Hi, we want our own laser SLAM lifting AGV: a small robot that finds its way by scanning the hall, drives under a rack, lifts it and carries it off. We'd sell it to firms that build picking and assembly lines. They fit it into their own systems, so it has to join their fleet software over Wi-Fi, and their technicians must be able to change a wheel or the battery with ordinary hand tools. Plan on 300 a year. Parts and assembly should stay under 5,000 euros each, with little money up front for tooling.

A loaded rack weighs up to 300 kg, evenly spread, with its centre of gravity 400 mm above its underside. The underside is 490 mm above the floor and the legs leave 520 mm between them. Pass under with at least 20 mm to spare, lift the feet at least 20 mm clear in under 6 seconds, and keep the rack up if the power goes. Drive at 1 m/s with it and don't tip it in an emergency stop. Some stations hand over a single 600 x 400 container instead, up to 100 kg, never together with a rack. Its centre of gravity is 150 mm up and within 30 mm of the middle. It must come up to at least 530 mm and turn half a turn either way within 4 seconds while the robot stands still.

Aisles are tight: 750 mm long at most, and it should turn on the spot within 800 mm. Keep it under 125 kg so a small hand lifter can move it. Floors are dry concrete with joints and 5 mm steps, and there's cardboard dust everywhere. People walk in the same aisles, so it must stop for them, and fingers must stay out of the lift. It should run 8 hours on 48 V and charge itself at a dock. A dead one must still be pushable, and chargeable by hand.

**Design reasoning**

**What the rack dictates**

The rack fixes the heights. The deck must come down to 470 mm or less and rise to 510 or more. I take 460 and 520, a stroke of 60. The legs allow 520 in width, so the body is 430 wide and 448 over the bumpers. Length over the bumpers is 656.

With about 110 kg of robot, the wheels carry 410 kg loaded and 110 kg empty. The rack's centre of gravity stands 920 above the floor on a short base, so an emergency stop is the case that sets the running gear.

**Grip when the weight changes fourfold**

The robot steers by two drive wheels in the middle, with casters at the four corners. Six wheels on a rigid frame would hang the drive wheels over every hollow. Springs could press them down, but braking 410 kg at 1.4 m/s² on a floor of friction 0.6 takes 410 x 1.4 / 0.6 = 960 N of wheel load. The empty robot weighs 1,080 N, which would leave the casters almost nothing.

So each side gets two linked rockers. The front one joins front caster and drive wheel. The rear one carries the rear caster, and its tip stands on the first through a short link over the axle. The drive wheels then bear about a third of the weight, whatever the load. Three degrees of swing let a drive wheel stand 215 x tan 3° = 11 mm above or below the line of its casters.

The chassis stands on four pivots, 300 apart lengthwise. With about 90 kg of robot above them it stays level up to 390 x 9.81 x 150 / (300 x 825 + 90 x 200), just over 2.1 m/s². The motor brakes give 2 x 1.3 x 20 / 0.075 / 410 = 1.7 m/s², and 80 N of rolling drag makes it 1.9.

**Two drives between the arms**

Each wheel has a 400 W servo, a 20:1 gearbox and a 150 mm polyurethane tyre: 3,000 rpm / 20 gives 1.18 m/s. Accelerating at 0.5 m/s² with 80 N of rolling drag needs about 11 N m a wheel, against 22 rated.

From each arm's inner face to the robot's middle there are 138 mm. Motor, brake and encoder alone take 120, so a straight unit doesn't fit. The gearboxes are right-angled and the motors point rearward. Two 6005 bearings in a turned steel housing carry the wheel, so the gearbox shaft only turns it.

**A deck that cannot sink**

A scissor lift would fill the middle, where the container unit has to go. Four screws at the corners leave it free. Ball screws would run more easily, but the deck would then hang on belt and brake. Tr24 x 5 lead screws rise at 4.2 degrees, under the 5.9 degree friction angle of greased bronze, so they hold by themselves and cost less. Cardboard dust would thicken their grease and wear the bronze, so each nut has a wiper at both ends, as has the centre unit's ball nut.

Rack and moving parts weigh about 3.2 kN. Even at 4.5 kN the screws need 4,500 x 0.01075 x tan 10.1° = 8.6 N m together. One motor of the wheels' type drives all four through a belt: one type to stock, one driver, and no corner can run ahead. At 12 mm/s the stroke takes 5 s.

Four 20 mm shafts in long ball bushes take the side load. In a stop each bears about 140 N at 128 mm, which is 48 MPa at its 16 mm spigot, tapped M8.

**A second plate for containers**

Turning the whole deck would need a slewing bearing for the rack's 300 kg as well. Instead, a 324 x 210 plate rises 70 through an opening in the deck, up to 590. It travels with the deck on the lift table.

A 100 W servo turns a 16 x 5 ball screw. Load and plate ask for 1.1 kN against 1.5 rated, and the motor's brake holds them. Two 30 mm rods guide the plate. With a third of the weight on the drive wheels, a floor of friction 0.6 allows a stop of at most 0.6 x 9.81 / 3 = 2 m/s². A container 30 off centre then tilts the rods with 29 + 81 = 110 N m, against the bushes' 164.

A second 100 W unit turns the plate by a 4:1 gear pair on a crossed roller bearing. A 600 x 400 container reaches 90 degrees a second in 0.75 s with 9 N m, of 11 rated. Half a turn takes under 3 s.

**Plates, tubes and turned seats**

The load runs from deck and frame through two bearers and four posts to the lift table, then through nuts and screws to the lift base, four uprights and the base plate. With half the rack on each end of the 10 mm deck, deck and frame see about 35 MPa beside the opening.

At 300 a year and with little tooling money, castings and pressings lose. The chassis is laser-cut plate and sawn box section in S235, welded. Lift base, table and carriage are 12 mm 6061 plate, laser-cut with their seats bored in one set-up; aluminium keeps the mass down. Bearing seats are turned. Covers are sheet, laser-cut and rolled: 2 mm 5052 for the shell wall, 1.5 mm DC01 for the skirts. Only the rubber bumper needs a mould, and one mould serves both ends. The bellows is TPU strip, extruded through a die of its own and welded at the corners.

**Seeing, stopping and staying charged**

The lidar stands in a cut-out of the shell's top and looks out under the deck, with 11 mm over it when the deck is down. Its protective field reaches 800 ahead. Stopping from 1.2 m/s with a rack is estimated at 510, plus 120 of delay. Two stop buttons, both bumpers and the lidar act on a safety relay, which removes torque and drops all brakes.

A 48 V, 20 Ah pack lies low between the front casters, whose wheels pass it at 6.5 mm. Two copper plates in front meet the dock and are live only there. A rear socket takes a hand charger. A held button frees the wheel brakes from a small buffer battery.

Fixed cables run in two ducts on the lift base, along its ends or tied to the chassis, and none passes through the belt's loop. Those to rockers, table and carriage hang in free loops.

**Building it and getting back in**

The rockers go into the chassis from above and are pinned. The lift is built on the bench, its belt after the screws, and bolted on as one. Deck, bellows and shell come down over it as one hood. Skirts and centre plate close it.

For service, the skirts draw straight off, end ones first, and the wheels are then in reach. With front skirt and charging block off, two screws free the battery, which slides out. With the centre plate off, eight screws free the hood at any deck height.

**Check against the brief**

- Rack clearance 30 mm, lift 30 mm, in 5 s: met. Stays up without power: met by the screws, with the motor's brake behind them.
- Width 448 between legs 520 apart, length 656, turning circle 712: met.
- Speed 1.18 m/s: met.
- No tipping with a centred rack: met on paper, with a limit of 2.1 m/s² against 1.9 from brakes and drag, to be tested. A rack 50 mm off the middle lowers the limit to 1.6 m/s², under what the brakes can do, so it must be picked up centred. The controller must measure the rack's legs by lidar and refuse to lift one over 20 mm off, where the limit is 1.9 m/s², barely more than brakes and drag give. Should the lidar err by another 20, 1.7 is left, which is too little. So the 20 must shrink by the lidar's error at the legs, which is to be tested.
- Container at 590 mm, half a turn in under 3 s: met.
- Mass about 110 kg: met by estimate, to be weighed. Corner scanners, dust-tight housings and the pack's added capacity come on top and must stay within the 15 kg left.
- 8 hours: not assured. 960 Wh / 110 W = 8.7 h, but corner scanners of 10 W together leave 960 / 120 = 8.0 h, with nothing to spare for the pack's ageing, so it must hold more in the same case. The mean draw, which is to be tested, sets how much.
- 5 mm steps: the rockers follow them; climbing on 65 mm casters is to be tested.
- Stopping for people: only partly met, and the stopping distance is to be tested. The lidar scans about 420 mm above the floor and misses anything lower, such as someone lying down. It is blind to the rear, where the robot creeps at 0.15 m/s and relies on its bumper, which a longer rack would overhang. Two safety scanners at opposite corners, low enough to find someone lying down, must guard all round and past the rack's ends. Their room has to be worked out, and they will strain the 5,000 euros.
- Fingers and dust: the bellows closes the middle of the deck lift. Missed in front, where the deck comes down to 11 mm above the lidar, behind, where it comes down to 22 above the antenna, and at the centre plate, which sinks into its opening with 3 mm around it. The lidar watches only the front 200 degrees meanwhile; behind, sounder and lights warn. Deck and plate must stop when the corner scanners find anyone within reach. Dust can enter round the plate and the lidar, and from below through the wheel openings. Wipers keep it out of the screws' nuts, but drivers, board and relays need dust-tight housings. The housings' heat has to be worked out, and their room, as the drivers stand 15 mm from the shell.
- Finding its way: lidar and navigation controller are in place; to be tried in a hall, with and without a rack.
- Wi-Fi: provided; the fleet link is to be tested.
- Hand tools and hand charging: met. With the robot raised, hexagon keys undo every screw on the way to a wheel or the battery, and the rear socket feeds the pack. Docking, and the force it takes to push a dead robot: to be tested.
- Cost: not costed, nor are the bumper's mould and the bellows' die. Lead screws, one motor type for three axes and laser-cut sheet and plate serve it.

**Still to do**

The model below has neither the corner scanners nor the dust-tight housings nor the pack of higher capacity yet, and all three hold up its release. The scanners' fields are to be tested with a rack's legs and with a station's frame in view, and stops with a rack 20 mm off. The robot is to be costed, scanners and tooling included.

design.py (build123d, millimetres) builds the pieces and their assembly, and ends with product, the parts list, where each made piece names the folder of its shop programs. Its other words: bodies: what moves as one, the first standing still; joins: how the copies of a body hold; joints: a tree, each at 0 in the pose drawn; stops: copies that meet at the end of a range; loops: pins that close a linkage; couples: gears, screws, belts and cables; rolls: how it runs on the floor; cables: drawn only; order: each copy with the way it comes from, and how far; show: about six seconds of the product at work; along: threaded on before the wire is fixed; slings: cloth or cord fast to two bodies; carries: the load of its use; yearly: how many are made in a year; spec: the ratings, loads, sizes and flows of such a product; drives: what moves each axis; tools: tool points with their payload; unit: two parts of one bought reducer or screw. Part 1 of 4:

FILE: design.py
"""Laser SLAM lifting AGV: differential drive on linked rockers, a ring deck on four lead screws, a centre plate that lifts and turns.

The front is at -x, the robot's left side at -y; the origin is on the floor between the drive wheels.
"""

from functools import cache
from math import acos, asin, atan2, cos, degrees, hypot, pi, radians, sin, tan

from build123d import *


# ---- Covers. Lengths and widths in plan are measured from the centre lines.
BODY_X, BODY_Y, BODY_BOW, BODY_CORNER = 300, 215, 600, 55
ROLL_FLAT = 6  # straight between a bow and a corner
GROUND_GAP, SHELL_TOP = 25, 408
WAIST_FRONT, WAIST_REAR, WAIST_STEP_X, WAIST_BLEND, WAIST_GAP = 242, 112, 5, 30, 2
SHELL_T, SHELL_TOP_T, SHELL_EDGE, SKIRT_T, SEAM = 2, 3, 2, 1.5, 0.5
TRIM_H, TRIM_T, GLUE = 32, 1, 0.2
LIGHT_Z, LIGHT_H, LIGHT_Y, LIGHT_X, LENS_T = 265, 12, 148, 211, 2
LIGHT_LAP, LIGHT_STRIP = 3, (10, 2)  # the lens laps its windows
STOP_X, STOP_Z, CUP_D, CUP_DEPTH, CUP_T, BUTTON_HOLE = 153, 356, 54, 24, 2, 22.3
SWITCH_YS, SWITCH_Z, ANTENNA_X = (-40, 40, 100, -100), 376, 252  # main switch, reset, brake release, charging socket
DOCK_SLOT, DOCK_SLOT_Z, DOCK_EYE_D, DOCK_EYE_Y, DOCK_EYE_Z = (30, 9), 314, 7, 9, 285
LIDAR_X, LIDAR_SEAT, LIDAR_TOP, LIDAR_WELL = -250, 358, 435, (74, 92)
LIDAR_SCREWS = (44, 74)
BUMPER_H, BUMPER_OUT, BUMPER_NOSE, BUMPER_WALL, BUMPER_END = 55, 28, 14, 5, (238, 224)
RAIL_T, RAIL_WRAP, RAIL_SCREW_Y, RAIL_SCREW_Z, RAIL_CABLE_Y = 3, 56, 120, 67, 30
TAPE, TAPE_WRAP, RIB_T, RIB_GAP = (14, 5), 45, 2.5, 1.5
BRACKET_W, BRACKET_T, BRACKET_LEG, BRACKET_HOLE, BRACKET_X, BRACKET_Y = 36, 4, 25, 16, 152, 60
CHARGE_Z, CHARGE_BLOCK, CHARGE_BACK = 169, (108, 114, 14), -284
CHARGE_PLATE, CHARGE_PITCH, CHARGE_SUNK, CHARGE_SCREW_Y = (84, 36, 5), 60, 3, 35
CARRIER_SCREWS, CARRIER_SCREW_DROP, CHARGE_RIM, CHARGE_CORNER, CHARGE_GAP = (94, 52), 11, (3, 1), 3, 1

# ---- Deck and centre plate, as they stand raised
DECK_TOP, DECK_T, MAT_T, DECK_STROKE = 520, 10, 4, 60
DECK_X, DECK_Y, DECK_BOW, DECK_CORNER = 295, 210, 560, 60
OPENING, OPENING_CUT, LEDGE, LEDGE_TAB = (330, 216), 22, 15, (56, 18)
FRAME_SIZE, FRAME_T, DECK_SCREWS = 360, 10, ((150, 150), (45, 150))
LEDGE_HOLE, LEDGE_HOLE_D, LEDGE_SCREW = (157.5, 68), 9, (128, 100.5)
BEARER, BEARER_Y = (280, 50, 10), 119
PLATE, PLATE_CUT, PLATE_T, PAD_T, PLATE_RISE, PLATE_TURN = (324, 210), 24, 6, 3, 70, 3
PAD_SCREWS, PAD_HOLE, PLATE_PCD = ((125, 94), (47, 94), (150, 58)), 7, 64
BACKING_T = 1
BELLOWS_OUT, BELLOWS_IN, BELLOWS_FOLDS, PLEAT_T = 211.5, 196.5, 8, 0.8
CUFF_LOW, CUFF_HIGH, CUFF_LOW_T, CUFF_HIGH_T = 164, 181, 4, 3
CUFF_LOW_SCREW, CUFF_HIGH_SCREW, CUFF_SCREW_PITCH, CUFF_ACCESS = 174, 188, 180, 10
SHELL_OPENING, SHELL_POST_D = (298, 324), 12

# ---- Chassis and running gear
BASE_T, BASE_INSET, BASE_CORNER = 8, 3, 3
UPRIGHT, UPRIGHT_WALL, UPRIGHT_AT, UPRIGHT_PAD, UPRIGHT_SCREW = (50, 30), 3, (105, 185), (58, 40, 10), (14, -3)
WHEEL_D, WHEEL_W, RIM_D, TRACK, WHEEL_PCD = 150, 45, 120, 368, 44
# Each side has a rocker from front caster to drive wheel and a rear rocker, whose tip stands on the first by a link over the axle.
# The chassis stands on their four pivots, and the drive wheels bear a third of its weight. With 300 kg centred 400 above the
# raised deck it stays level to 2.1 m/s2, where the brakes give 1.7; at rest that load may stand 190 ahead of or behind the middle.
ROCKER_Y, ROCKER_T, ROCKER_BOSS, ROCKER_SWING, PIVOT_X, PIVOT_Z = 144, 12, 48, 3, 150, 95
PIN_D, PIN_HEAD, PIN_PCD, BOSS_D, BOSS_L, PIVOT_BUSH = 20, 36, 28, 36, 32.5, (23, 15, 30, 1.5)  # bush: outside, length, flange, its thickness
CHEEK_T, CHEEK_GAP, CHEEK_R, CHEEK_FOOT = 8, 36, 20, 60
LINK_Z, LINK_L, LINK_W, LINK_T, LINK_PIN, LINK_BUSH = 132, 25, 22, 8, 10, 12
BUFFER_D, BUFFER_H, BUMP_BUFFER_Y, STOP_TAB = 25, 30, 156, (26, 28, 4)
DROOP_BUFFER_H, DROOP_BUFFER_X, HEEL_X, BELLY_Z = 10, -60, -76, 67.6  # short and hard: it holds gearbox and tyre off the base plate
CASTER_X, CASTER_H, CASTER_D, CASTER_TRAIL, CASTER_PLATE, CASTER_HOLES, CASTER_ROOM = 215, 93, 65, 18, 70, 50, 122
CASTER_PAD = (72, 76, 8)
HUB_SPIGOT, HUB_PCD, HUB_FLANGE, HUB_SEAT, HUB_END, AXLE_FACE = 62, 76, (90, 8), 25, 52, 62
MOTOR_TILT, MOTOR_PILOT, MOTOR_SHAFT, MOTOR_KEY = 15, 50, 14, (5, 9.3)  # keyway: width, depth from the axis
AXLE_D, AXLE_PITCH, AXLE_RELIEF = 25, 1.5, (22.6, 3)
BATTERY, BATTERY_X, TRAY_T, STRAP_X, STRAP_T, STRAP_W, STRAP_SCREW_Y = (222, 164, 140), -153, 1.5, -95, 2, 40, 101  # the front casters swivel beside the pack
PAD_FREE, PAD_SQUEEZED = 3, 2  # foam between the battery and its strap
CONTACTOR_AT, RELAY_AT, FUSE_AT, TERMINAL_AT = (245, 52), (245, -52), (193, 44), (193, -40)
RESISTOR_AT, SOUNDER_AT, PRECHARGE_AT = (72, 0), (-10, 0), (150, 0)

# ---- Deck lift
LIFT_BASE_Z, LIFT_BASE_T, LIFT_BASE_INSET, LIFT_BASE_X = 210, 12, 8, 283
TABLE, TABLE_Z, TABLE_T = (370, 300), 318, 12
# Tr24 x 5 rises at 4.2 degrees, under the friction angle of 5.9 of greased bronze: the deck stays up without belt or brake.
# 4500 N takes 8.7 N m at the motor's pulley, and the peak of 6500 N pulls the belt with 530 N.
SCREW_AT, SCREW_D, SCREW_LEN, LEAD, NUT_PCD, NUT_HOLE = (150, 115), 24, 155, 5, 47, 27
LEAD_NUT, EYE_AT = (36, 50, 58, 12), (118, 66)  # nut: body, length, flange, its thickness
CARTRIDGE_D, CARTRIDGE_FLANGE, CARTRIDGE_PCD, CAP_T = 46, (82, 8), 68, 3
GUIDE_AT, GUIDE_D, GUIDE_SPIGOT, GUIDE_BUSH, OVERTRAVEL = (50, 120), 20, 16, (32, 80, 54, 8, 43), 3
POST_AT, POST_D = (103, 130), 30
LIFT_MOTOR_X, BELT_Z, BELT_W, BELT_T, BELT_PITCH, PULLEY_TEETH = 227, 189.5, 15, 2, 5, 30
IDLER_D = 40

# ---- Centre lift and turn
CARRIAGE_Z, CARRIAGE_T, CARRIAGE_REAR, REGISTER = 470, 12, 66, 2
CENTRE_SCREW_D, CENTRE_SCREW_LEN, CENTRE_NUT_PCD, CENTRE_NUT_D = 16, 127, 38, 28
CENTRE_HOUSING, CENTRE_HOUSING_PCD = (70, 49), 58
# The two bushes bear a tilting moment of 2 x 82 N m; 100 kg, 40 off the axis and 150 above the pad, asks 127 in a stop.
ROD_Y, ROD_D, ROD_SPIGOT, ROD_BUSH, ROD_WASHER, STOP_RING = 75, 30, 20, (45, 123, 74, 10, 60), (11, 34, 3), (30.2, 42, 2.5)
SLEW, SLEW_OUTER_PCD, SLEW_INNER_PCD, SLEW_HOLES, SLEW_RELIEF = (35, 95, 15), 83, 45, 8, (70, 1)  # RU66
MODULE, GEAR_TEETH, PINION_TEETH, GEAR_W, BACKLASH, PINION_AT = 1.5, 80, 20, 10, 0.1, (-60, -45)
GUARD_H, GUARD_WALL, GUARD_GAP, GUARD_SCREW, GUARD_BOSS, GUARD_NOTCH = 31, 2.5, 2, (27, 64), 11, (38, 10)
COLUMN_D, COLUMN_BORE, COLUMN_FLOOR = 76, 54, 8
SMALL_PILOT, SMALL_PCD, SMALL_SHAFT, SMALL_KEY = 26, 34, 10, (3, 6.4)
ZERO_X, LIMIT_X, LIMIT_T, LIMIT_SCREWS, SWITCH_THREAD, SWITCH_GAP = 53, 80, 3, (98, 13), (8, 1), 1

# ---- Electrics
PANEL_L, PANEL_T, PANEL_Y, PANEL_FOOT, PANEL_TOP, PANEL_SCREW = 224, 4, 160, 136, 390, (82, 144)
DUCT, DUCT_Y, DUCT_WALL, DUCT_LANE, DUCT_SCREW_X = (360, 20, 30), 200, 1.5, 5.5, 150
DRIVER, DRIVER_XS, SMALL_DRIVER, SMALL_DRIVER_XS, DRIVER_Z = (66, 104, 34), (-74, 0, 74), (48, 104, 28), (-84, -30), 318
LIMIT_SWITCH_X = 10
BOARD, BOARD_T, BOARD_HOLES, BOARD_AT, STANDOFF_H, STANDOFF_D = (84, 120), 1.6, (74, 110), (67, 322), 10, 4.2
BOARD_CORNER, BOARD_SUPPLY, BOARD_BUS, BOARD_ROW, BOARD_PLUG_PITCH, BOARD_PLUGS = 2, (35, -38), (-35, 38), 52, 11, 6
CONTROLLER, CONTROLLER_AT, RELEASE_BATTERY, RELEASE_BATTERY_AT = (56, 100, 130), (228, -119), (56, 44, 44), (232, 148)
DIN_RAIL_AT, DIN_RAIL_L, DIN_RAIL_SCREWS = (-231, 105), 76, 44
MAST_W, MAST_T, MAST_SCREWS, CHARGE_FOOT_Y, DOCK_SENSOR = 88, 4, (-260, 28), 64, (44, 50, 12)
MOTOR_PLUGS, SMALL_PLUGS = {"motor": (112, 14, -110), "encoder": (112, -14, -110)}, {"motor": (100, 20, -48), "encoder": (128, 20, -48)}
LIDAR_PLUGS, BATTERY_PLUG_Z, BUTTON_BACK, SWITCH_L = {"supply": (30, 16, 14), "data": (30, -16, 14), "field": (30, 0, 30)}, 100, 32, 36
EAR, EAR_T = 6, 2  # screw ears of bought devices: hole beyond the case, thickness

# ---- Worked out
FIT = 0.03  # off a shaft or spigot that slips into its hole
EDGE_BREAK = 0.3  # on cut edges that a hand meets: milled on plates, brushed on covers and trims
STRETCHED = 0.975  # free bore of a polyurethane ring, as a share of its seat
CLEAR = {3: 3.4, 4: 4.5, 5: 5.5, 6: 6.6, 8: 9, 10: 11}
PITCH = {3: 0.5, 4: 0.7, 5: 0.8, 6: 1, 8: 1.25, 10: 1.5}
CLINCH = {4: (5.4, 7.9), 5: (6.4, 8.7)}  # shank, body
UP, DOWN, FRONT, REAR, LEFT, RIGHT = (0, 0, 1), (0, 0, -1), (-1, 0, 0), (1, 0, 0), (0, -1, 0), (0, 1, 0)
SIDES = ENDS = (-1, 1)
LOW = (Align.CENTER, Align.CENTER, Align.MIN)
HIGH = (Align.CENTER, Align.CENTER, Align.MAX)
BASE_TOP = GROUND_GAP + BASE_T
AXLE_Z = WHEEL_D / 2
ROCKER_IN = ROCKER_Y - ROCKER_T / 2
FORK_W = CHEEK_GAP + 2 * CHEEK_T
LINK_Y, TIP_TOP = ROCKER_IN - 1 - LINK_T / 2, LINK_Z + LINK_L + LINK_W / 2
LIFT_BASE_TOP = LIFT_BASE_Z + LIFT_BASE_T
TABLE_TOP = TABLE_Z + TABLE_T
CARTRIDGE_TOP = LIFT_BASE_TOP + CARTRIDGE_FLANGE[1]
GUIDE_TOP = TABLE_Z - GUIDE_BUSH[3] + GUIDE_BUSH[1] + OVERTRAVEL
ROD_BUSH_OUT = (ROD_BUSH[1] - ROD_BUSH[3]) / 2
ROD_END = TABLE_TOP - ROD_BUSH_OUT - OVERTRAVEL
DECK_Z = DECK_TOP - MAT_T - DECK_T
FRAME_Z = DECK_Z - FRAME_T
BEARER_Z = FRAME_Z - BEARER[2]
PLATE_Z = DECK_TOP + PLATE_RISE - PAD_T - BACKING_T - PLATE_T
CARRIAGE_TOP = CARRIAGE_Z + CARRIAGE_T
HOUSING_SEAT, SLEW_SEAT = TABLE_TOP - REGISTER, CARRIAGE_TOP - REGISTER
CENTRE_SEAT = HOUSING_SEAT + CENTRE_HOUSING[1]
GEAR_SEAT = SLEW_SEAT + SLEW[2]
COLUMN_Z = GEAR_SEAT + 2 + GEAR_W
PULLEY_D = round(PULLEY_TEETH * BELT_PITCH / pi - 1.14, 1)
IDLER_AT = (SCREW_AT[0] + PULLEY_D / 2 + BELT_T + IDLER_D / 2, PULLEY_D / 2 + BELT_T + IDLER_D / 2)
SHELL_SEAT = SHELL_TOP - SHELL_TOP_T
PANEL_FACE, BOARD_FACE = PANEL_Y + PANEL_T, STANDOFF_H - PANEL_T + BOARD_T
BUMPER_Z = GROUND_GAP + BUMPER_H / 2


# ---------------------------------------------------------------- patterns and features

def corners(x, y):
    return [(i * x, j * y) for i in ENDS for j in SIDES]


def grid(size, centre=(0, 0)):
    return [(centre[0] + x, centre[1] + y) for x, y in corners(size[0] / 2, size[1] / 2)]


def circle_of(pcd, count, start=0, centre=(0, 0)):
    turns = [radians(start + 360 * k / count) for k in range(count)]
    return [(centre[0] + pcd / 2 * cos(t), centre[1] + pcd / 2 * sin(t)) for t in turns]


def round_each(centres, pcd, count=4, start=45):
    return [p for c in centres for p in circle_of(pcd, count, start, c)]


def ears(centre, length):
    """The two screws of a bought device whose ears point along y."""
    return [(centre[0], centre[1] + s * (length / 2 + EAR)) for s in SIDES]


def facing(point, way):
    """A place at point whose z points along way."""
    return Plane(point, x_dir=(0, 1, 0) if abs(way[0]) > 0.5 else (1, 0, 0), z_dir=way).location


def on_bow(end, y, z, grow=0):
    """A place on the front (-1) or rear (1) bow, its z pointing outward and its y upward."""
    return Rot(0, 0, 90 - 90 * end) * Pos(BODY_X - BODY_BOW, 0, z) * Rot(0, 0, degrees(asin(end * y / BODY_BOW))) * Pos(BODY_BOW + grow, 0, 0) * Plane.YZ.location


def holes(points, d):
    """Through holes along z."""
    with Locations(*points):
        Hole(d / 2)


def holes_at(places, d, reach=8):
    """Holes through one wall, along the z of each place."""
    with Locations(*places):
        Cylinder(d / 2, 2 * reach, mode=Mode.SUBTRACT)


def countersunk(places, d):
    """Through holes for ISO 10642 screws, whose heads lie at the places."""
    with Locations(*places):
        CounterSinkHole(CLEAR[d] / 2, 1.12 * d, counter_sink_angle=90)


def tapped(places, d, depth):
    """Blind threads, drilled three pitches deeper."""
    with Locations(*places):
        Cylinder(d / 2, depth, align=HIGH, mode=Mode.SUBTRACT)
        Cylinder(round(d - PITCH[d] + 0.01, 1) / 2, depth + 3 * PITCH[d], align=HIGH, mode=Mode.SUBTRACT)


def break_edges(part, thickness, size, below=DECK_TOP):
    """Chamfers a plate or sheet where its narrow cut faces meet its two skins. Size 0 leaves it as the laser does."""
    skins = [f for f in part.faces() if 2 * f.area > 1.1 * thickness * sum(e.length for e in f.edges())]
    edges = [e for f in skins for e in f.edges()]
    if size:
        chamfer([e for e in edges if edges.count(e) == 1 and e.center().Z < below], size)


def is_sharp(part, edge):
    first, second = [f.normal_at(edge.center()) for f in part.faces() if edge in f.edges()]
    return first.get_angle(second) > 1


def at_height(points, z, way=UP):
    return [facing((x, y, z), way) for x, y in points]


def half_section(points):
    """The section of a turned piece, from (diameter, z)."""
    with BuildSketch(Plane.XZ) as section:
        Polygon(*[(d / 2, z) for d, z in points], align=None)
    return section.sketch


def strip(points, thickness, radius, plane):
    """The section of a bent sheet, from the corners of its middle line and its inside radius."""
    points = [Vector(p) for p in points]
    ways = [(b - a).normalized() for a, b in zip(points, points[1:])]
    pairs = list(zip([ways[0], *ways], [*ways, ways[-1]]))
    across = [Vector(-(a + b).Y, (a + b).X) * (thickness / 2 / (1 + a.dot(b))) for a, b in pairs]
    with BuildSketch(plane) as section:
        with BuildLine():
            Polyline(*[p + n for p, n in zip(points, across)], *[p - n for p, n in zip(points, across)][::-1], close=True)
        make_face()
        for side, r in ((1, radius), (-1, radius + thickness)):
            bends = [p + n * (side if a.cross(b).Z > 0 else -side) for p, n, (a, b) in zip(points, across, pairs) if abs(a.cross(b).Z) > 1e-6]
            fillet([section.vertices().sort_by_distance(b)[0] for b in bends], r)
    return section.sketch


def plan_points(grow=0, x=BODY_X, y=BODY_Y, bow=BODY_BOW, corner=BODY_CORNER, flat=ROLL_FLAT):
    """In the rear right quarter: the end of the bow, the start and the end of the corner, and the bow's last normal."""
    turn = asin((y - corner) / hypot(bow - corner, flat)) - atan2(flat, bow - corner)
    out = Vector(cos(turn), sin(turn))
    bow_end = Vector(x - bow, 0) + out * (bow + grow)
    start = bow_end + Vector(-out.Y, out.X) * flat
    return bow_end, start, start + (Vector(0, 1) - out) * (corner + grow), out


def plan(grow=0, z=0, x=BODY_X, y=BODY_Y, bow=BODY_BOW, corner=BODY_CORNER, flat=ROLL_FLAT):
    """The outline with bowed ends, grown outward by grow."""
    points = plan_points(grow, x, y, bow, corner, flat)[:3]
    with BuildSketch(Plane.XY.offset(z)) as outline:
        with BuildLine():
            for i in ENDS:
                ThreePointArc((i * points[0].X, -points[0].Y), (i * (x + grow), 0), (i * points[0].X, points[0].Y))
                Line((-points[2].X, i * points[2].Y), (points[2].X, i * points[2].Y))
                for j in SIDES:
                    bow_end, start, end = [(i * p.X, j * p.Y) for p in points]
                    if flat:
                        Line(bow_end, start)
                    RadiusArc(start, end, -i * j * (corner + grow))
        make_face()
    return outline.sketch


def band(outer, inner, z, height):
    """A wall that follows the body's outline."""
    extrude(plan(outer, z), height, dir=UP)
    extrude(plan(inner, z), height, dir=UP, mode=Mode.SUBTRACT)


def trim_to(points, mode=Mode.INTERSECT):
    """Keeps, or takes away, what stands over a polygon in plan."""
    with BuildSketch() as area:
        with BuildLine():
            Polyline(*points, close=True)
        make_face()
    extrude(area.sketch, DECK_TOP, both=True, mode=mode)


def cut_at_waist(shift, keep):
    """Keeps what lies above (1) or below (-1) the stepped waist line, shifted upward."""
    far, step_end = 2 * BODY_X, WAIST_STEP_X + WAIST_FRONT - WAIST_REAR
    with BuildSketch(Plane.XZ) as side:
        with BuildLine():
            line = FilletPolyline((-far, WAIST_FRONT + shift), (WAIST_STEP_X, WAIST_FRONT + shift), (step_end, WAIST_REAR + shift), (far, WAIST_REAR + shift), radius=WAIST_BLEND)
            Polyline(line @ 1, ((line @ 1).X, -keep * far), ((line @ 0).X, -keep * far), line @ 0)
        make_face()
    extrude(side.sketch, far, both=True, mode=Mode.SUBTRACT)


def end_panel_area(end, gap):
    """The part of the outline that an end panel takes: up to the middle of the straights."""
    bow_end, start, _, out = plan_points()
    seam = (bow_end + start) / 2 + Vector(-out.Y, out.X) * gap
    half = [seam - out * 40, seam + out * 80]
    return [(end * p.X, p.Y) for p in half] + [(end * p.X, -p.Y) for p in half[::-1]]


def round_the_corners(wrap):
    """The rear end of the outline, as far as wrap degrees round each corner."""
    centre = plan_points(-BODY_CORNER)[2]
    end = centre + Vector(cos(radians(wrap)), sin(radians(wrap))) * 3 * BODY_CORNER
    return [centre, end, (2 * BODY_X, 0), (end.X, -end.Y), (centre.X, -centre.Y)]


def light_ends(shorter=0):
    """The two ends of the rear right light, and the outline's normals there."""
    out = Vector(cos(asin((LIGHT_Y + shorter) / BODY_BOW)), (LIGHT_Y + shorter) / BODY_BOW)
    return (Vector(BODY_X - BODY_BOW, 0) + out * BODY_BOW, out), (Vector(LIGHT_X + shorter, BODY_Y), Vector(0, 1))


def between(first, second):
    """In plan, the stretch of the outline from one point with its normal to another."""
    (a, m), (b, n) = first, second
    return [a - m * 20, a + m * 40, (a + b) / 2 + (m + n) * 40, b + n * 40, b - n * 20]


def light_windows():
    """One in the bow and one round the corner; the straight between them stays as a web."""
    (first, last), (bow_end, start, _, out) = light_ends(LIGHT_LAP), plan_points()
    along = (start - bow_end).normalized()
    return between(first, (bow_end - along, out)), between((start + along, out), last)


def cut_corners(size, cut, z=0):
    with BuildSketch(Plane.XY.offset(z)) as outline:
        Rectangle(*size)
        chamfer(outline.vertices(), cut)
        fillet(outline.vertices(), 6)
    return outline.sketch


def involute_teeth(teeth, z):
    """A spur gear's outline, 20 degrees, with a tooth on +x."""
    pitch = MODULE * teeth / 2
    base, root, tip = pitch * cos(radians(20)), pitch - 1.25 * MODULE, pitch + MODULE
    involute = lambda r: tan(acos(min(base / r, 1))) - acos(min(base / r, 1))
    half = lambda r: (pi * MODULE / 2 - BACKLASH) / (2 * pitch) + involute(pitch) - involute(r)
    flank = (max(base, root), pitch, tip)
    with BuildSketch(Plane.XY.offset(z)) as outline:
        with BuildLine() as line:
            edges = []
            for k in range(teeth):
                at = lambda r, side, k=k: Vector(r * cos(2 * pi * k / teeth + side * half(r)), r * sin(2 * pi * k / teeth + side * half(r)))
                edges += [Edge.make_three_point_arc(*[at(r, side) for r in flank]) for side in SIDES]
                edges += [Edge.make_line(at(root, side), at(base, side)) for side in SIDES if base > root]
                edges += [Edge.make_line(at(tip, -1), at(tip, 1)), Edge.make_line(at(root, 1), at(root, -1, k + 1))]
            add(edges)
        make_face(line.edges())
    return outline.sketch


def keyway(width, to, mode=Mode.SUBTRACT, z=(-100, 100)):
    """DIN 6885 keyway, or key, on +x."""
    with Locations((to / 2, 0, z[0])):
        Box(to, width, z[1] - z[0], align=LOW, mode=mode)


SCREWS, GUIDES, POSTS = corners(*SCREW_AT), corners(*GUIDE_AT), corners(*POST_AT)
RODS = [(0, s * ROD_Y) for s in SIDES]
SLEW_FIXINGS = circle_of(SLEW_OUTER_PCD, SLEW_HOLES, 180 / SLEW_HOLES)
GUARD_SCREWS = [(s * GUARD_SCREW[0], -s * GUARD_SCREW[1]) for s in SIDES]
IDLERS = [(IDLER_AT[0], s * IDLER_AT[1]) for s in SIDES]
UPRIGHTS = corners(*UPRIGHT_AT)
CASTERS = corners(CASTER_X, ROCKER_Y)  # front left, front right, rear left, rear right
PIVOTS = corners(PIVOT_X, ROCKER_Y)  # in the order of the casters
DROOP_BUFFERS, BUMP_BUFFERS = [(DROOP_BUFFER_X, s * ROCKER_Y) for s in SIDES], [(0, s * BUMP_BUFFER_Y) for s in SIDES]
SHELL_POSTS, EYES = corners(*LEDGE_HOLE), [(s * EYE_AT[0], s * EYE_AT[1]) for s in SIDES]
DUCT_SCREWS = corners(DUCT_SCREW_X, DUCT_Y)
STRAP_SCREWS = [(STRAP_X, s * STRAP_SCREW_Y) for s in SIDES]
LIFT_BASE_SCREWS = [p for e in ENDS for p in corners(UPRIGHT_AT[0] + e * UPRIGHT_SCREW[0], UPRIGHT_AT[1] + UPRIGHT_SCREW[1])]
PANEL_SCREWS = corners(*PANEL_SCREW)
MAST_FOOT = [(MAST_SCREWS[0], s * MAST_SCREWS[1]) for s in SIDES]
CHARGE_FOOT = [facing((CHARGE_BACK + MAST_T, s * CHARGE_FOOT_Y, LIFT_BASE_Z + LIFT_BASE_T / 2), FRONT) for s in SIDES]
RAIL_FEET = [(DIN_RAIL_AT[0] + e * DIN_RAIL_SCREWS / 2, s * DIN_RAIL_AT[1]) for s in SIDES for e in ENDS]
LIMIT_FOOT = [(LIMIT_SCREWS[0], s * LIMIT_SCREWS[1]) for s in SIDES]
CUFF_LOW_SCREWS = corners(CUFF_SCREW_PITCH / 2, CUFF_LOW_SCREW) + corners(CUFF_LOW_SCREW, CUFF_SCREW_PITCH / 2)
CUFF_HIGH_SCREWS = corners(CUFF_SCREW_PITCH / 2, CUFF_HIGH_SCREW) + corners(CUFF_HIGH_SCREW, CUFF_SCREW_PITCH / 2)
DECK_FIXINGS = [p for q in DECK_SCREWS for p in corners(*q)]
PAD_FIXINGS = [p for q in PAD_SCREWS for p in corners(*q)]
CHARGE_PLATES = [(0, s * CHARGE_PITCH / 2) for s in SIDES]
CHARGE_SCREWS = corners(CHARGE_SCREW_Y, CHARGE_PITCH / 2)
CARRIER_FIXINGS = grid(CARRIER_SCREWS, (0, -CARRIER_SCREW_DROP))
CHARGE_FACE = Plane((CHARGE_BACK, 0, CHARGE_Z), x_dir=LEFT, z_dir=FRONT).location
DOCK_FACE = Plane((CHARGE_BACK, 0, (DOCK_SLOT_Z + DOCK_EYE_Z) / 2), x_dir=LEFT, z_dir=FRONT).location
DOCK_SCREWS = [(s * (DOCK_SENSOR[0] / 2 + EAR), 0) for s in SIDES]
BASE_DEVICES = {"Contactor": (CONTACTOR_AT, (40, 44, 58)), "Charge relay": (RELAY_AT, (32, 44, 40)), "Main fuse": (FUSE_AT, (24, 56, 30)),
                "Power terminals": (TERMINAL_AT, (34, 66, 36)), "Brake resistor": (RESISTOR_AT, (100, 22, 12)), "Sounder": (SOUNDER_AT, (36, 24, 22)),
                "Precharge module": (PRECHARGE_AT, (36, 30, 20))}
BASE_DEVICE_SCREWS = [p for at, size in BASE_DEVICES.values() for p in ears(at, size[1])]
# Skirt brackets: z is up, y points inward from the skirt's inner face.
SIDE_BRACKETS = [Pos(e * BRACKET_X, s * (BODY_Y - SKIRT_T), BASE_TOP) * Rot(0, 0, 90 + 90 * s) for s in SIDES for e in ENDS]
END_BRACKETS = [on_bow(e, k * BRACKET_Y, BASE_TOP, -SKIRT_T - 0.28) * Rot(-90, 0, 0) for e in ENDS for k in (-1, 0, 1)]  # three bear 2900 N on the bumper
BRACKET_SCREWS = [tuple((b * Pos(0, BRACKET_HOLE, 0)).position)[:2] for b in SIDE_BRACKETS + END_BRACKETS]


def panel_face(side, x, z):
    """A place on a driver panel's outer face, its y upward."""
    return Plane((x, side * PANEL_FACE, z), x_dir=(-side, 0, 0), z_dir=(0, side, 0)).location


DRIVERS = [panel_face(-1, x, DRIVER_Z) for x in DRIVER_XS]
SMALL_DRIVERS = [panel_face(1, x, DRIVER_Z) for x in SMALL_DRIVER_XS]
DRIVER_SCREWS = [d * Pos(*p) for d in DRIVERS + SMALL_DRIVERS for p in ears((0, 0), DRIVER[1])]
BOARD_PLACE = panel_face(1, *BOARD_AT)
BOARD_INPUTS, BOARD_OUTPUTS = [[((k - (BOARD_PLUGS - 1) / 2) * BOARD_PLUG_PITCH, s * BOARD_ROW) for k in range(BOARD_PLUGS)] for s in (1, -1)]
BOARD_SCREWS = [BOARD_PLACE * Pos(*p) for p in grid(BOARD_HOLES)]
DECK_LIMITS = [panel_face(1, LIMIT_SWITCH_X, TABLE_Z + TABLE_T / 2 - k * DECK_STROKE) for k in (0, 1)]
CENTRE_LIMITS = [facing((LIMIT_X + LIMIT_T, 0, CARRIAGE_Z + CARRIAGE_T / 2 - k * PLATE_RISE), REAR) for k in (0, 1)]


# ---------------------------------------------------------------- chassis

def make_base_plate(edge=EDGE_BREAK):
    with BuildPart() as part:
        extrude(plan(-BASE_INSET), BASE_T, dir=UP)
        with BuildSketch() as wells:
            with Locations(*[(0, s * (TRACK + WHEEL_W) / 2) for s in SIDES]):
                RectangleRounded(WHEEL_D - 4, 2 * WHEEL_W + 8, 5)
            with Locations(*[(0, s * ROCKER_Y) for s in SIDES]):
                RectangleRounded(2 * ROCKER_BOSS - 12, 42, 5)
            with Locations(*[(-11, s * 58) for s in SIDES]):
                RectangleRounded(40, 66, 5)  # the gearboxes dip into these
            with Locations(*CASTERS):
                Circle(CASTER_ROOM / 2)
        extrude(wells.sketch, BASE_T, mode=Mode.SUBTRACT)
        for i, j in corners(1, 1):  # the casters' rooms open to the corners
            trim_to([(i * (CASTER_X + x), j * (ROCKER_Y + y)) for x, y in ((0, 0), (100, -50), (100, 100), (-40, 100))], Mode.SUBTRACT)
        fillet([e for e in part.edges().filter_by(Axis.Z) if is_sharp(part, e)], BASE_CORNER)
        holes(DROOP_BUFFERS, 6)
        holes(BASE_DEVICE_SCREWS, 4)
        break_edges(part, BASE_T, edge)
        countersunk(at_height(BRACKET_SCREWS + STRAP_SCREWS, 0, DOWN), 5)
    return part.part


def make_upright():
    with BuildPart() as part:
        with BuildSketch():
            RectangleRounded(*UPRIGHT, 2 * UPRIGHT_WALL)
            offset(amount=-UPRIGHT_WALL, mode=Mode.SUBTRACT)
        extrude(amount=LIFT_BASE_Z - UPRIGHT_PAD[2] - BASE_TOP)
    return part.part


def make_upright_pad():
    with BuildPart() as part:
        with BuildSketch():
            RectangleRounded(*UPRIGHT_PAD[:2], 5)
        extrude(amount=UPRIGHT_PAD[2])
        holes([(e * UPRIGHT_SCREW[0], UPRIGHT_SCREW[1]) for e in ENDS], 8)
    return part.part


def make_pivot_cheek():
    """Drawn about the pivot, y upward; its foot lies toward the robot's middle, clear of the caster."""
    foot = BASE_TOP - PIVOT_Z
    with BuildPart() as part:
        with BuildSketch() as outline:
            Polygon((0, foot), (CHEEK_FOOT, foot), (CHEEK_FOOT, -CHEEK_R), (CHEEK_R, CHEEK_R), (-CHEEK_R, CHEEK_R), (-CHEEK_R, -CHEEK_R), align=None)
            fillet(outline.vertices().filter_by(lambda v: v.Y > foot + 1), 15)
        extrude(amount=CHEEK_T)
        holes([(0, 0)], PIN_D)
        holes(circle_of(PIN_PCD, 2, 90), 4)
    return part.part


def make_battery_tray():
    """Its lips keep the battery from sliding; the strap's screws pass through its ears."""
    end, ear_x = BATTERY[0] / 2 + 2 + TRAY_T / 2, STRAP_X - BATTERY_X
    with BuildPart() as part:
        extrude(strip([(-end, 20), (-end, TRAY_T / 2), (end, TRAY_T / 2), (end, 20)], TRAY_T, TRAY_T, Plane.XZ), BATTERY[1] / 2, both=True)
        with BuildSketch(), Locations((ear_x, 0)):
            RectangleRounded(STRAP_W, 2 * STRAP_SCREW_Y + 20, 4)
        extrude(amount=TRAY_T)
        holes([(ear_x, y) for _, y in STRAP_SCREWS], CLEAR[5])
    return part.part


def make_battery_strap():
    side, top, foot = BATTERY[1] / 2 + 1 + STRAP_T / 2, BATTERY[2] + PAD_SQUEEZED + STRAP_T / 2, STRAP_SCREW_Y + 10
    half = [(foot, STRAP_T / 2), (side, STRAP_T / 2), (side, top)]
    with BuildPart() as part:
        extrude(strip([(-y, z) for y, z in half] + half[::-1], STRAP_T, STRAP_T, Plane.YZ), STRAP_W / 2, both=True)
        holes([(0, y) for _, y in STRAP_SCREWS], CLINCH[5][0])
    return part.part


# ---------------------------------------------------------------- rockers and wheels

def caster_nose(end):
    """A rocker's outline from above its pivot, round the nose that carries the caster, to its belly."""
    pad_top, nose, neck = CASTER_H + CASTER_PAD[2], CASTER_X + 28, CASTER_X - CASTER_PAD[0] / 2 - 5
    top = AXLE_Z + ROCKER_BOSS
    return [(end * x, z - AXLE_Z) for x, z in ((neck, top), (nose, top - 6), (nose, pad_top), (neck, pad_top), (neck, BELLY_Z))]


def make_rocker_arm():
    """Drawn about the wheel's axis, y upward. The lug on its boss takes the link; the heel lands flat on the droop buffer."""
    nose, lug, belly, swing = caster_nose(-1), LINK_Z - AXLE_Z, BELLY_Z - AXLE_Z, radians(ROCKER_SWING)
    sole = lambda x: PIVOT_Z - AXLE_Z - (PIVOT_Z - BASE_TOP - DROOP_BUFFER_H) / cos(swing) + (PIVOT_X + x) * tan(swing)
    heel = [(HEEL_X - belly + sole(HEEL_X), belly), (HEEL_X, sole(HEEL_X))]
    with BuildPart() as part:
        with BuildSketch() as outline:
            Polygon((0, sole(0)), (0, ROCKER_BOSS), *nose, *heel, align=None)
            fillet([outline.vertices().sort_by_distance((*p, 0))[0] for p in (nose[1], nose[4], *heel)], 12)
            fillet(outline.vertices().sort_by_distance((*nose[3], 0))[0], 4)
            Circle(ROCKER_BOSS)
            with Locations((0, lug - LINK_W / 2)):
                RectangleRounded(LINK_W + 4, 2 * LINK_W, 8)
        extrude(amount=ROCKER_T)
        holes([(0, 0)], HUB_SPIGOT)
        holes([(-PIVOT_X, PIVOT_Z - AXLE_Z)], BOSS_D + 0.2)
        holes([(0, lug)], 8)
        holes(circle_of(HUB_PCD, 6, 30 + MOTOR_TILT), CLEAR[6])
    return part.part


def make_rear_rocker_arm():
    """Drawn about the wheel's axis, y upward. Its tip reaches over the other arm's lug."""
    nose, top, tip = caster_nose(1), TIP_TOP - AXLE_Z, STOP_TAB[0] / 2
    under, knee = top - LINK_W, (PIVOT_X - 25, BELLY_Z - AXLE_Z)
    with BuildPart() as part:
        with BuildSketch() as outline:
            Polygon(*nose[::-1], (PIVOT_X - 10, ROCKER_BOSS), (2 * tip, top), (-tip, top), (-tip, under), (2 * tip, under), knee, align=None)
            fillet([outline.vertices().sort_by_distance((*p, 0))[0] for p in (nose[1], nose[4], knee, (2 * tip, under), (PIVOT_X - 10, ROCKER_BOSS))], 12)
            fillet([outline.vertices().sort_by_distance((*p, 0))[0] for p in (nose[3], (-tip, under))], 4)
        extrude(amount=ROCKER_T)
        holes([(PIVOT_X, PIVOT_Z - AXLE_Z)], BOSS_D + 0.2)
        holes([(0, LINK_Z + LINK_L - AXLE_Z)], 8)
    return part.part


def make_stop_tab():
    """Reaches out from under the belt to the upper buffer."""
    with BuildPart() as part:
        with BuildSketch():
            RectangleRounded(*STOP_TAB[:2], 3)
        extrude(amount=STOP_TAB[2])
    return part.part


def make_rocker_link():
    with BuildPart() as part:
        with BuildSketch():
            SlotCenterToCenter(LINK_L, LINK_W, rotation=90)
        extrude(amount=LINK_T)
        holes([(0, e * LINK_L / 2) for e in ENDS], LINK_BUSH)
    return part.part


def make_caster_pad():
    with BuildPart() as part:
        with BuildSketch():
            RectangleRounded(*CASTER_PAD[:2], 8)
        extrude(amount=CASTER_PAD[2])
        holes(grid((CASTER_HOLES, CASTER_HOLES)), CLEAR[8])
    return part.part


def make_pivot_boss():
    """Seat of 23 H7 for two flanged bushes; the wheel's offset presses their edges with 10 MPa, and 22 at the worst."""
    half = BOSS_L / 2
    with BuildPart() as part:
        revolve(half_section([(PIVOT_BUSH[0], -half), (BOSS_D, -half), (BOSS_D, half - 0.5), (BOSS_D - 1, half), (PIVOT_BUSH[0], half)]), Axis.Z)
    return part.part


def make_pivot_pin():
    d = PIN_D - 0.04
    with BuildPart() as part:
        revolve(half_section([(0, -4), (PIN_HEAD, -4), (PIN_HEAD, 0), (d, 0), (d, FORK_W), (d - 2, FORK_W + 1), (0, FORK_W + 1)]), Axis.Z)
        holes(circle_of(PIN_PCD, 2, 90), CLEAR[4])
    return part.part


def make_hub_housing():
    """z = 0 at the rocker's inner face. Seats: the gearbox's pilot of 50, two bearings 6005 in 47 K7."""
    spigot, (flange, thick), lip = HUB_SPIGOT - 0.04, HUB_FLANGE, HUB_SEAT + 24
    with BuildPart() as part:
        revolve(half_section([(51, 0.5), (spigot - 1, 0.5), (spigot, 1), (spigot, ROCKER_T), (flange, ROCKER_T), (flange, ROCKER_T + thick), (60, ROCKER_T + thick), (60, HUB_END),
                              (41, HUB_END), (41, lip), (47, lip), (47, 7.5), (MOTOR_PILOT, 6), (MOTOR_PILOT, 1)]), Axis.Z)
        holes(circle_of(HUB_PCD, 6, 30), CLEAR[6])
    return part.part


def make_distance_ring():
    """Keeps the bearings' outer rings between the gearbox's pilot and the housing's lip."""
    with BuildPart() as part:
        revolve(half_section([(41, 0), (46.7, 0), (46.7, HUB_SEAT - 5.2), (41, HUB_SEAT - 5.2)]), Axis.Z)
    return part.part


def make_axle():
    """M25 x 1.5 for the locknut, k6 seat for two 6005, keyed bore of 14."""
    start, lip, back, end, seat = HUB_SEAT - 9, HUB_SEAT + 24, HUB_END + 1, AXLE_FACE + 6, AXLE_D + 0.01
    neck, neck_from, neck_to = AXLE_RELIEF[0], HUB_SEAT + 2 - AXLE_RELIEF[1], HUB_SEAT + 2
    with BuildPart() as part:
        revolve(half_section([(15, start), (23, start), (AXLE_D, start + 1), (AXLE_D, neck_from), (neck, neck_from), (neck, neck_to), (seat - 1, neck_to), (seat, neck_to + 0.5), (seat, lip), (31, lip), (31, back),
                              (56, back), (56, AXLE_FACE), (25.95, AXLE_FACE), (25.95, end - 0.5), (25, end), (20, end), (20, end - 12), (MOTOR_SHAFT, end - 12), (MOTOR_SHAFT, start + 0.5)]), Axis.Z)
        keyway(*MOTOR_KEY)
        holes(circle_of(WHEEL_PCD, 6), 6)
    return part.part


def make_wheel_rim():
    """z = 0 at its outer face; the tyre of 150 x 45 x 120 is bonded on."""
    web = (TRACK + WHEEL_W) / 2 - ROCKER_IN - AXLE_FACE
    with BuildPart() as part:
        revolve(half_section([(26, 0), (RIM_D, 0), (RIM_D, 1 - WHEEL_W), (RIM_D - 2, -WHEEL_W), (RIM_D - 14, -WHEEL_W), (RIM_D - 14, -web), (27, -web), (26, 0.5 - web)]), Axis.Z)
        countersunk(circle_of(WHEEL_PCD, 6), 6)
    return part.part


# ---------------------------------------------------------------- deck lift

def make_lift_base():
    """All cable ways lie outside the belt, so that it comes off downward with the harness in place."""
    nose = CHARGE_BACK + MAST_T
    with BuildPart() as part:
        extrude(plan(-LIFT_BASE_INSET, x=LIFT_BASE_X + LIFT_BASE_INSET, flat=0), LIFT_BASE_T, dir=UP)
        with Locations((nose + 10, 0, 0)):
            Box(20, 2 * CHARGE_FOOT_Y + 20, LIFT_BASE_T, align=LOW)  # face for the charging block
        with BuildSketch() as windows:
            with Locations((nose - 10, 0)):
                Rectangle(20, 2 * BODY_Y)
            RectangleRounded(200, 176, 12)  # the centre unit sinks through it
            RectangleRounded(ROD_BUSH[0] + 9, 2 * ROD_Y + ROD_BUSH[0] + 9, 12)
            with Locations((100, 0)):
                RectangleRounded(112, 120, 12)
            with Locations(*[(0, s * (PANEL_FACE + 4 + 30)) for s in SIDES]):
                RectangleRounded(148, 60, 10)  # cable ways
            with Locations((-212, 0)):
                SlotOverall(100, 36, rotation=90)
            with Locations((238, 78)):
                RectangleRounded(48, 44, 14)
            with Locations(*IDLERS):
                SlotOverall(17, CLEAR[8])  # belt tension
        extrude(windows.sketch, LIFT_BASE_T, mode=Mode.SUBTRACT)
        holes(SCREWS, CARTRIDGE_D)
        holes(GUIDES, GUIDE_SPIGOT)
        holes([(LIFT_MOTOR_X, 0)], MOTOR_PILOT)
        holes(circle_of(HUB_PCD, 6, 0, (LIFT_MOTOR_X, 0)), CLEAR[6])
        holes(LIFT_BASE_SCREWS, CLEAR[8])
        holes(SHELL_POSTS, CLEAR[5])
        holes(MAST_FOOT, CLEAR[4])
        holes(BUMP_BUFFERS, 6)
        holes(round_each(SCREWS, CARTRIDGE_PCD) + PANEL_SCREWS, 5)
        holes(RAIL_FEET + DUCT_SCREWS + ears(CONTROLLER_AT, CONTROLLER[1]) + ears(RELEASE_BATTERY_AT, RELEASE_BATTERY[1]), 4)
        tapped([Pos(0, 0, -LIFT_BASE_Z) * p for p in CHARGE_FOOT], 5, 14)
    return part.part


def make_cartridge():
    """Seat of 35 for a pair of 7202; the load stands on its lip."""
    d, (flange, top) = CARTRIDGE_D - 0.04, CARTRIDGE_FLANGE
    with BuildPart() as part:
        revolve(half_section([(30, top - 25), (d - 1, top - 25), (d, top - 24.5), (d, 0), (flange, 0), (flange, top), (36, top), (35, top - 0.5), (35, top - 22), (30, top - 22)]), Axis.Z)
        holes(circle_of(CARTRIDGE_PCD, 4, 45), CLEAR[5])
    return part.part


def bearing_cap(outside, bore, pcd):
    with BuildPart() as part:
        Cylinder(outside / 2, CAP_T, align=LOW)
        holes([(0, 0)], bore)
        holes(circle_of(pcd, 4, 45), CLEAR[5])
    return part.part


def make_cartridge_cap():
    return bearing_cap(CARTRIDGE_FLANGE[0], 30, CARTRIDGE_PCD)


def shaft_with_spigot(d, length, spigot, spigot_length, screw):
    """Its shoulder is at z = 0; both ends are tapped."""
    s = spigot - FIT
    with BuildPart() as part:
        revolve(half_section([(0, -spigot_length), (s - 1, -spigot_length), (s, 0.5 - spigot_length), (s, 0), (d, 0), (d, length - 1), (d - 2, length), (0, length)]), Axis.Z)
        tapped([facing((0, 0, length), UP), facing((0, 0, -spigot_length), DOWN)], screw, 2 * screw)
    return part.part


def make_guide_shaft():
    return shaft_with_spigot(GUIDE_D, GUIDE_TOP - LIFT_BASE_TOP, GUIDE_SPIGOT, LIFT_BASE_T - 0.5, 8)


def make_lift_table():
    with BuildPart() as part:
        with BuildSketch():
            RectangleRounded(*TABLE, 15)
            with Locations((-138, 0), (145, 0)):
                SlotOverall(84, 44, rotation=90, mode=Mode.SUBTRACT)  # cable ways
            with Locations(*corners(PANEL_SCREW[0], PANEL_SCREW[1] + 6)):
                SlotOverall(24, 12, rotation=90, mode=Mode.SUBTRACT)  # the driver passes to the panels' screws
        extrude(amount=TABLE_T)
        with Locations((0, 0, TABLE_T)):
            Hole(CENTRE_HOUSING[0] / 2, REGISTER)
        holes(SCREWS, NUT_HOLE)
        holes(GUIDES, GUIDE_BUSH[0])
        holes(RODS, ROD_BUSH[0])
        holes(SHELL_POSTS, SHELL_POST_D + 6)
        holes([(0, 0)], SMALL_PILOT)
        holes(POSTS, CLEAR[8])
        holes(circle_of(SMALL_PCD, 4, 45), CLEAR[4])
        holes(EYES, 8)
        holes(round_each(SCREWS, NUT_PCD) + round_each(RODS, ROD_BUSH[4]), 6)
        holes(round_each(GUIDES, GUIDE_BUSH[4]) + circle_of(CENTRE_HOUSING_PCD, 4) + LIMIT_FOOT, 5)
    return part.part


def post(d, length, screw, depth):
    with BuildPart() as part:
        Cylinder(d / 2, length, align=LOW)
        chamfer(part.edges().filter_by(GeomType.CIRCLE), 0.5)
        tapped([facing((0, 0, length), UP), facing((0, 0, 0), DOWN)], screw, depth)
    return part.part


def make_deck_post():
    return post(POST_D, BEARER_Z - TABLE_TOP, 8, 22)


def make_shell_post():
    """Stands under a hole of the ledge, through which the shell's screw is reached at any height of the deck."""
    return post(SHELL_POST_D, SHELL_SEAT - LIFT_BASE_TOP, 5, 12)


def make_deck_bearer():
    """Joins two posts and reaches under the ledge; the shell lifts off over it."""
    with BuildPart() as part:
        with BuildSketch():
            RectangleRounded(*BEARER[:2], 6)
        extrude(amount=BEARER[2])
        countersunk(at_height([(e * POST_AT[0], POST_AT[1] - BEARER_Y) for e in ENDS], BEARER[2]), 8)
        holes([(e * LEDGE_SCREW[0], LEDGE_SCREW[1] - BEARER_Y) for e in ENDS], 5)
    return part.part


# ---------------------------------------------------------------- deck and bellows

def make_deck_frame(edge=EDGE_BREAK):
    """Its inner edge is the ledge under the opening."""
    inner = [v - 2 * LEDGE for v in OPENING]
    with BuildPart() as part:
        with BuildSketch():
            RectangleRounded(FRAME_SIZE, FRAME_SIZE, 10)
        extrude(amount=FRAME_T)
        extrude(cut_corners(inner, OPENING_CUT - 8), FRAME_T, mode=Mode.SUBTRACT)
        with BuildSketch(), Locations(*[(0, s * inner[1] / 2) for s in SIDES]):
            RectangleRounded(LEDGE_TAB[0], 2 * LEDGE_TAB[1], 6)
        extrude(amount=FRAME_T)
        break_edges(part, FRAME_T, edge)
        countersunk(at_height(corners(*LEDGE_SCREW), FRAME_T), 5)
        holes(DECK_FIXINGS, 8)
        holes(SHELL_POSTS, LEDGE_HOLE_D)
    return part.part


def deck_ring(thickness):
    extrude(plan(0, 0, DECK_X, DECK_Y, DECK_BOW, DECK_CORNER, 0), thickness, dir=UP)
    extrude(cut_corners(OPENING, OPENING_CUT), thickness, mode=Mode.SUBTRACT)


def make_deck(edge=EDGE_BREAK):
    with BuildPart() as part:
        deck_ring(DECK_T)
        break_edges(part, DECK_T, edge)
        countersunk(at_height(DECK_FIXINGS, DECK_T), 8)
        holes(CUFF_HIGH_SCREWS, 4)
    return part.part


def make_deck_mat():
    with BuildPart() as part:
        deck_ring(MAT_T)
    return part.part


def bellows_line():
    """Middle line of a pleated wall: (distance from the robot's centre, height)."""
    low, high = PLEAT_T / 2, DECK_Z - SHELL_TOP - PLEAT_T / 2
    folds = [(BELLOWS_OUT if k % 2 else BELLOWS_IN, low + (high - low) * k / (2 * BELLOWS_FOLDS)) for k in range(2 * BELLOWS_FOLDS + 1)]
    return [(CUFF_LOW, low), *folds, (CUFF_HIGH, high)]


def make_bellows_wall():
    """Closed up, each crest moves out by 0.5, which stretches the wall and its corner seams by a quarter of a percent."""
    far = 2 * BELLOWS_OUT
    with BuildPart() as part:
        extrude(strip(bellows_line(), PLEAT_T, PLEAT_T, Plane.YZ), BELLOWS_OUT, both=True)
        trim_to([(0, 0), (far, far), (-far, far)])  # mitres
        holes([(e * CUFF_SCREW_PITCH / 2, CUFF_LOW_SCREW) for e in ENDS], CLEAR[4])
        holes_at([Pos(e * CUFF_SCREW_PITCH / 2, CUFF_HIGH_SCREW, 0) for e in ENDS], CUFF_ACCESS, 2)
        holes_at([Pos(e * CUFF_SCREW_PITCH / 2, CUFF_HIGH_SCREW, DECK_Z - SHELL_TOP) for e in ENDS], CLEAR[4], 2)
    return part.part


def cuff_frame(inner, thickness, *patterns):
    with BuildPart() as part:
        with BuildSketch():
            RectangleRounded(2 * BELLOWS_IN - 1, 2 * BELLOWS_IN - 1, 4)
            RectangleRounded(2 * inner, 2 * inner, 4, mode=Mode.SUBTRACT)
        extrude(amount=thickness)
        for points, d in patterns:
            holes(points, d)
    return part.part

def make_lower_cuff_frame():
    """The upper cuff's screws and their driver pass through its large holes."""
    return cuff_frame(CUFF_LOW, CUFF_LOW_T, (CUFF_LOW_SCREWS, 4), (CUFF_HIGH_SCREWS, CUFF_ACCESS))


def make_upper_cuff_frame():
    return cuff_frame(CUFF_HIGH, CUFF_HIGH_T, (CUFF_HIGH_SCREWS, CLEAR[4] + 0.5))


# ---------------------------------------------------------------- centre lift and turn

def make_centre_housing():
    """Seat of 28 for a pair of 7001; the coupling and the gearbox's screws lie in its foot, which fits the table's register."""
    d, top = CENTRE_HOUSING[0] - 0.04, CENTRE_HOUSING[1]
    with BuildPart() as part:
        revolve(half_section([(43, 0), (d - 1, 0), (d, 0.5), (d, top), (29, top), (28, top - 0.5), (28, top - 16), (24, top - 16), (24, 6), (43, 6)]), Axis.Z)
        holes(circle_of(CENTRE_HOUSING_PCD, 4), CLEAR[5])
    return part.part


def make_centre_cap():
    return bearing_cap(CENTRE_HOUSING[0], 24, CENTRE_HOUSING_PCD)


def make_centre_rod():
    return shaft_with_spigot(ROD_D, CARRIAGE_Z - ROD_END, ROD_SPIGOT, CARRIAGE_T - 0.5, 10)


def make_carriage():
    wing, nose = ROD_Y + 18, PINION_AT[0] - 23
    with BuildPart() as part:
        with BuildSketch() as outline:
            Polygon((CARRIAGE_REAR, -35), (CARRIAGE_REAR, 35), (18, wing), (-18, wing), (-58, 35), (nose, -22), (nose, PINION_AT[1] - 26), (-18, -wing), (18, -wing), align=None)
            fillet(outline.vertices(), 12)
        extrude(amount=CARRIAGE_T)
        with Locations((0, 0, CARRIAGE_T)):
            Hole(SLEW[1] / 2, REGISTER)  # centres the bearing's outer ring
            Hole(SLEW_RELIEF[0] / 2, REGISTER + SLEW_RELIEF[1])  # clears its inner ring
        holes([(0, 0)], CENTRE_NUT_D)
        holes(RODS, ROD_SPIGOT)
        holes([PINION_AT], SMALL_PILOT)
        holes(circle_of(CENTRE_HOUSING_PCD, 4), CLEAR[8])  # the driver passes to the housing's screws
        holes([(ZERO_X, 0)], SWITCH_THREAD[0])
        holes(circle_of(CENTRE_NUT_PCD, 4, 45), 5)
        holes(circle_of(SMALL_PCD, 4, 45, PINION_AT), CLEAR[4])
        holes(SLEW_FIXINGS + GUARD_SCREWS, 4)
    return part.part


def make_turn_gear():
    top = COLUMN_Z - GEAR_SEAT
    with BuildPart() as part:
        extrude(involute_teeth(GEAR_TEETH, top - GEAR_W), GEAR_W, dir=UP)
        revolve(half_section([(0, -3), (SLEW[0] - 1, -3), (SLEW[0] - 0.04, -2.5), (SLEW[0] - 0.04, 0), (60, 0), (60, top - GEAR_W), (0, top - GEAR_W)]), Axis.Z)
        holes([(0, 0)], 30)
        holes(circle_of(SLEW_INNER_PCD, SLEW_HOLES), CLEAR[4])
        holes([(ZERO_X, 0)], 4)  # for the screw whose head the zero switch finds
    return part.part


def make_turn_pinion():
    """z = 0 at the underside of its teeth; keyed bore of 10."""
    with BuildPart() as part:
        extrude(involute_teeth(PINION_TEETH, 0), GEAR_W + 2, dir=UP)
        Cylinder(11, 13, align=HIGH)
        holes([(0, 0)], SMALL_SHAFT)
        keyway(*SMALL_KEY)
        holes_at([facing((-8, 0, -6), FRONT)], 4, 5)
    return part.part


def round_the_gears(gap):
    """The outline that wraps the gear's tips and the screw heads round the pinion."""
    big, small = MODULE * (GEAR_TEETH + 2) / 2 + gap, SMALL_PCD / 2 + 3.5 + gap
    way = Vector(PINION_AT).normalized()
    spread = degrees(acos((big - small) / hypot(*PINION_AT)))
    left, right = [way.rotate(Axis.Z, s * spread) for s in SIDES]
    with BuildSketch() as outline:
        with BuildLine():
            gear = ThreePointArc(left * big, -way * big, right * big)
            pinion = ThreePointArc(*[Vector(PINION_AT) + v * small for v in (left, way, right)])
            for end in (0, 1):
                Line(gear @ end, pinion @ end)
        make_face()
    return outline.sketch


def make_gear_guard():
    """A hood that keeps fingers out of the turn gears while the plate is up."""
    with BuildPart() as part:
        with BuildSketch() as outline:
            add(round_the_gears(GUARD_GAP + GUARD_WALL))
            with Locations(*GUARD_SCREWS):
                Circle(GUARD_BOSS / 2)
            fillet([v for p in GUARD_SCREWS for v in outline.vertices().sort_by_distance(Vector(p) * 0.9)[:2]], 7)
        extrude(amount=GUARD_H)
        extrude(round_the_gears(GUARD_GAP), GUARD_H - GUARD_WALL, dir=UP, mode=Mode.SUBTRACT)
        with Locations(*RODS):  # over the rods' screws
            Cylinder(GUARD_NOTCH[0] / 2, GUARD_NOTCH[1], align=LOW, mode=Mode.SUBTRACT)
        holes([(0, 0)], COLUMN_D + 2 * GUARD_GAP)
        holes(GUARD_SCREWS, CLEAR[4])
    return part.part


def make_column():
    top = PLATE_Z - COLUMN_Z
    with BuildPart() as part:
        revolve(half_section([(20, -3), (29, -3), (29.95, -2.5), (29.95, 0), (COLUMN_D, 0), (COLUMN_D, top), (COLUMN_BORE, top), (COLUMN_BORE, COLUMN_FLOOR), (20, COLUMN_FLOOR)]), Axis.Z)
        holes(circle_of(SLEW_INNER_PCD, SLEW_HOLES), CLEAR[4])
        tapped(at_height(circle_of(PLATE_PCD, 4), top), 6, 17)
    return part.part


def make_centre_plate(edge=EDGE_BREAK):
    with BuildPart() as part:
        extrude(cut_corners(PLATE, PLATE_CUT), PLATE_T)
        break_edges(part, PLATE_T, edge)
        countersunk(at_height(circle_of(PLATE_PCD, 4), PLATE_T), 6)
        holes(PAD_FIXINGS, 3)
    return part.part


def make_pad_backing():
    """The rubber pad is bonded to it, and the two are changed as one."""
    with BuildPart() as part:
        extrude(cut_corners(PLATE, PLATE_CUT), BACKING_T)
        holes(PAD_FIXINGS, CLEAR[3])
        holes(circle_of(PLATE_PCD, 4), 8)
    return part.part


def make_centre_pad():
    with BuildPart() as part:
        extrude(cut_corners(PLATE, PLATE_CUT), PAD_T)
        holes(PAD_FIXINGS, PAD_HOLE)
        holes(circle_of(PLATE_PCD, 4), 8)
    return part.part


def make_limit_bracket():
    web = LIMIT_X + LIMIT_T / 2
    with BuildPart() as part:
        extrude(strip([(LIMIT_SCREWS[0] + 12, TABLE_TOP + LIMIT_T / 2), (web, TABLE_TOP + LIMIT_T / 2), (web, CARRIAGE_TOP + 8)], LIMIT_T, LIMIT_T, Plane.XZ), LIMIT_SCREWS[1] + 9, both=True)
        holes_at(at_height(LIMIT_FOOT, TABLE_TOP), CLEAR[5])
        holes_at(CENTRE_LIMITS, SWITCH_THREAD[0])
    return part.part


# ---------------------------------------------------------------- mounts of the electrics

def driver_panel(side):
    """Its foot stands on the lift base; the drivers' upper plugs have 30 to the shell's top."""
    low, web = LIFT_BASE_TOP + PANEL_T / 2, PANEL_Y + PANEL_T / 2
    extrude(strip([(side * y, z) for y, z in ((PANEL_FOOT, low), (web, low), (web, PANEL_TOP))], PANEL_T, 5, Plane.YZ), PANEL_L / 2, both=True)
    holes_at(at_height([p for p in PANEL_SCREWS if p[1] * side > 0], low), CLEAR[5])
    holes_at([p for p in DRIVER_SCREWS if p.position.Y * side > 0], CLINCH[4][0])


def make_left_panel():
    with BuildPart() as part:
        driver_panel(-1)
    return part.part


def make_right_panel():
    with BuildPart() as part:
        driver_panel(1)
        holes_at(BOARD_SCREWS, STANDOFF_D)
        holes_at(DECK_LIMITS, SWITCH_THREAD[0])
    return part.part
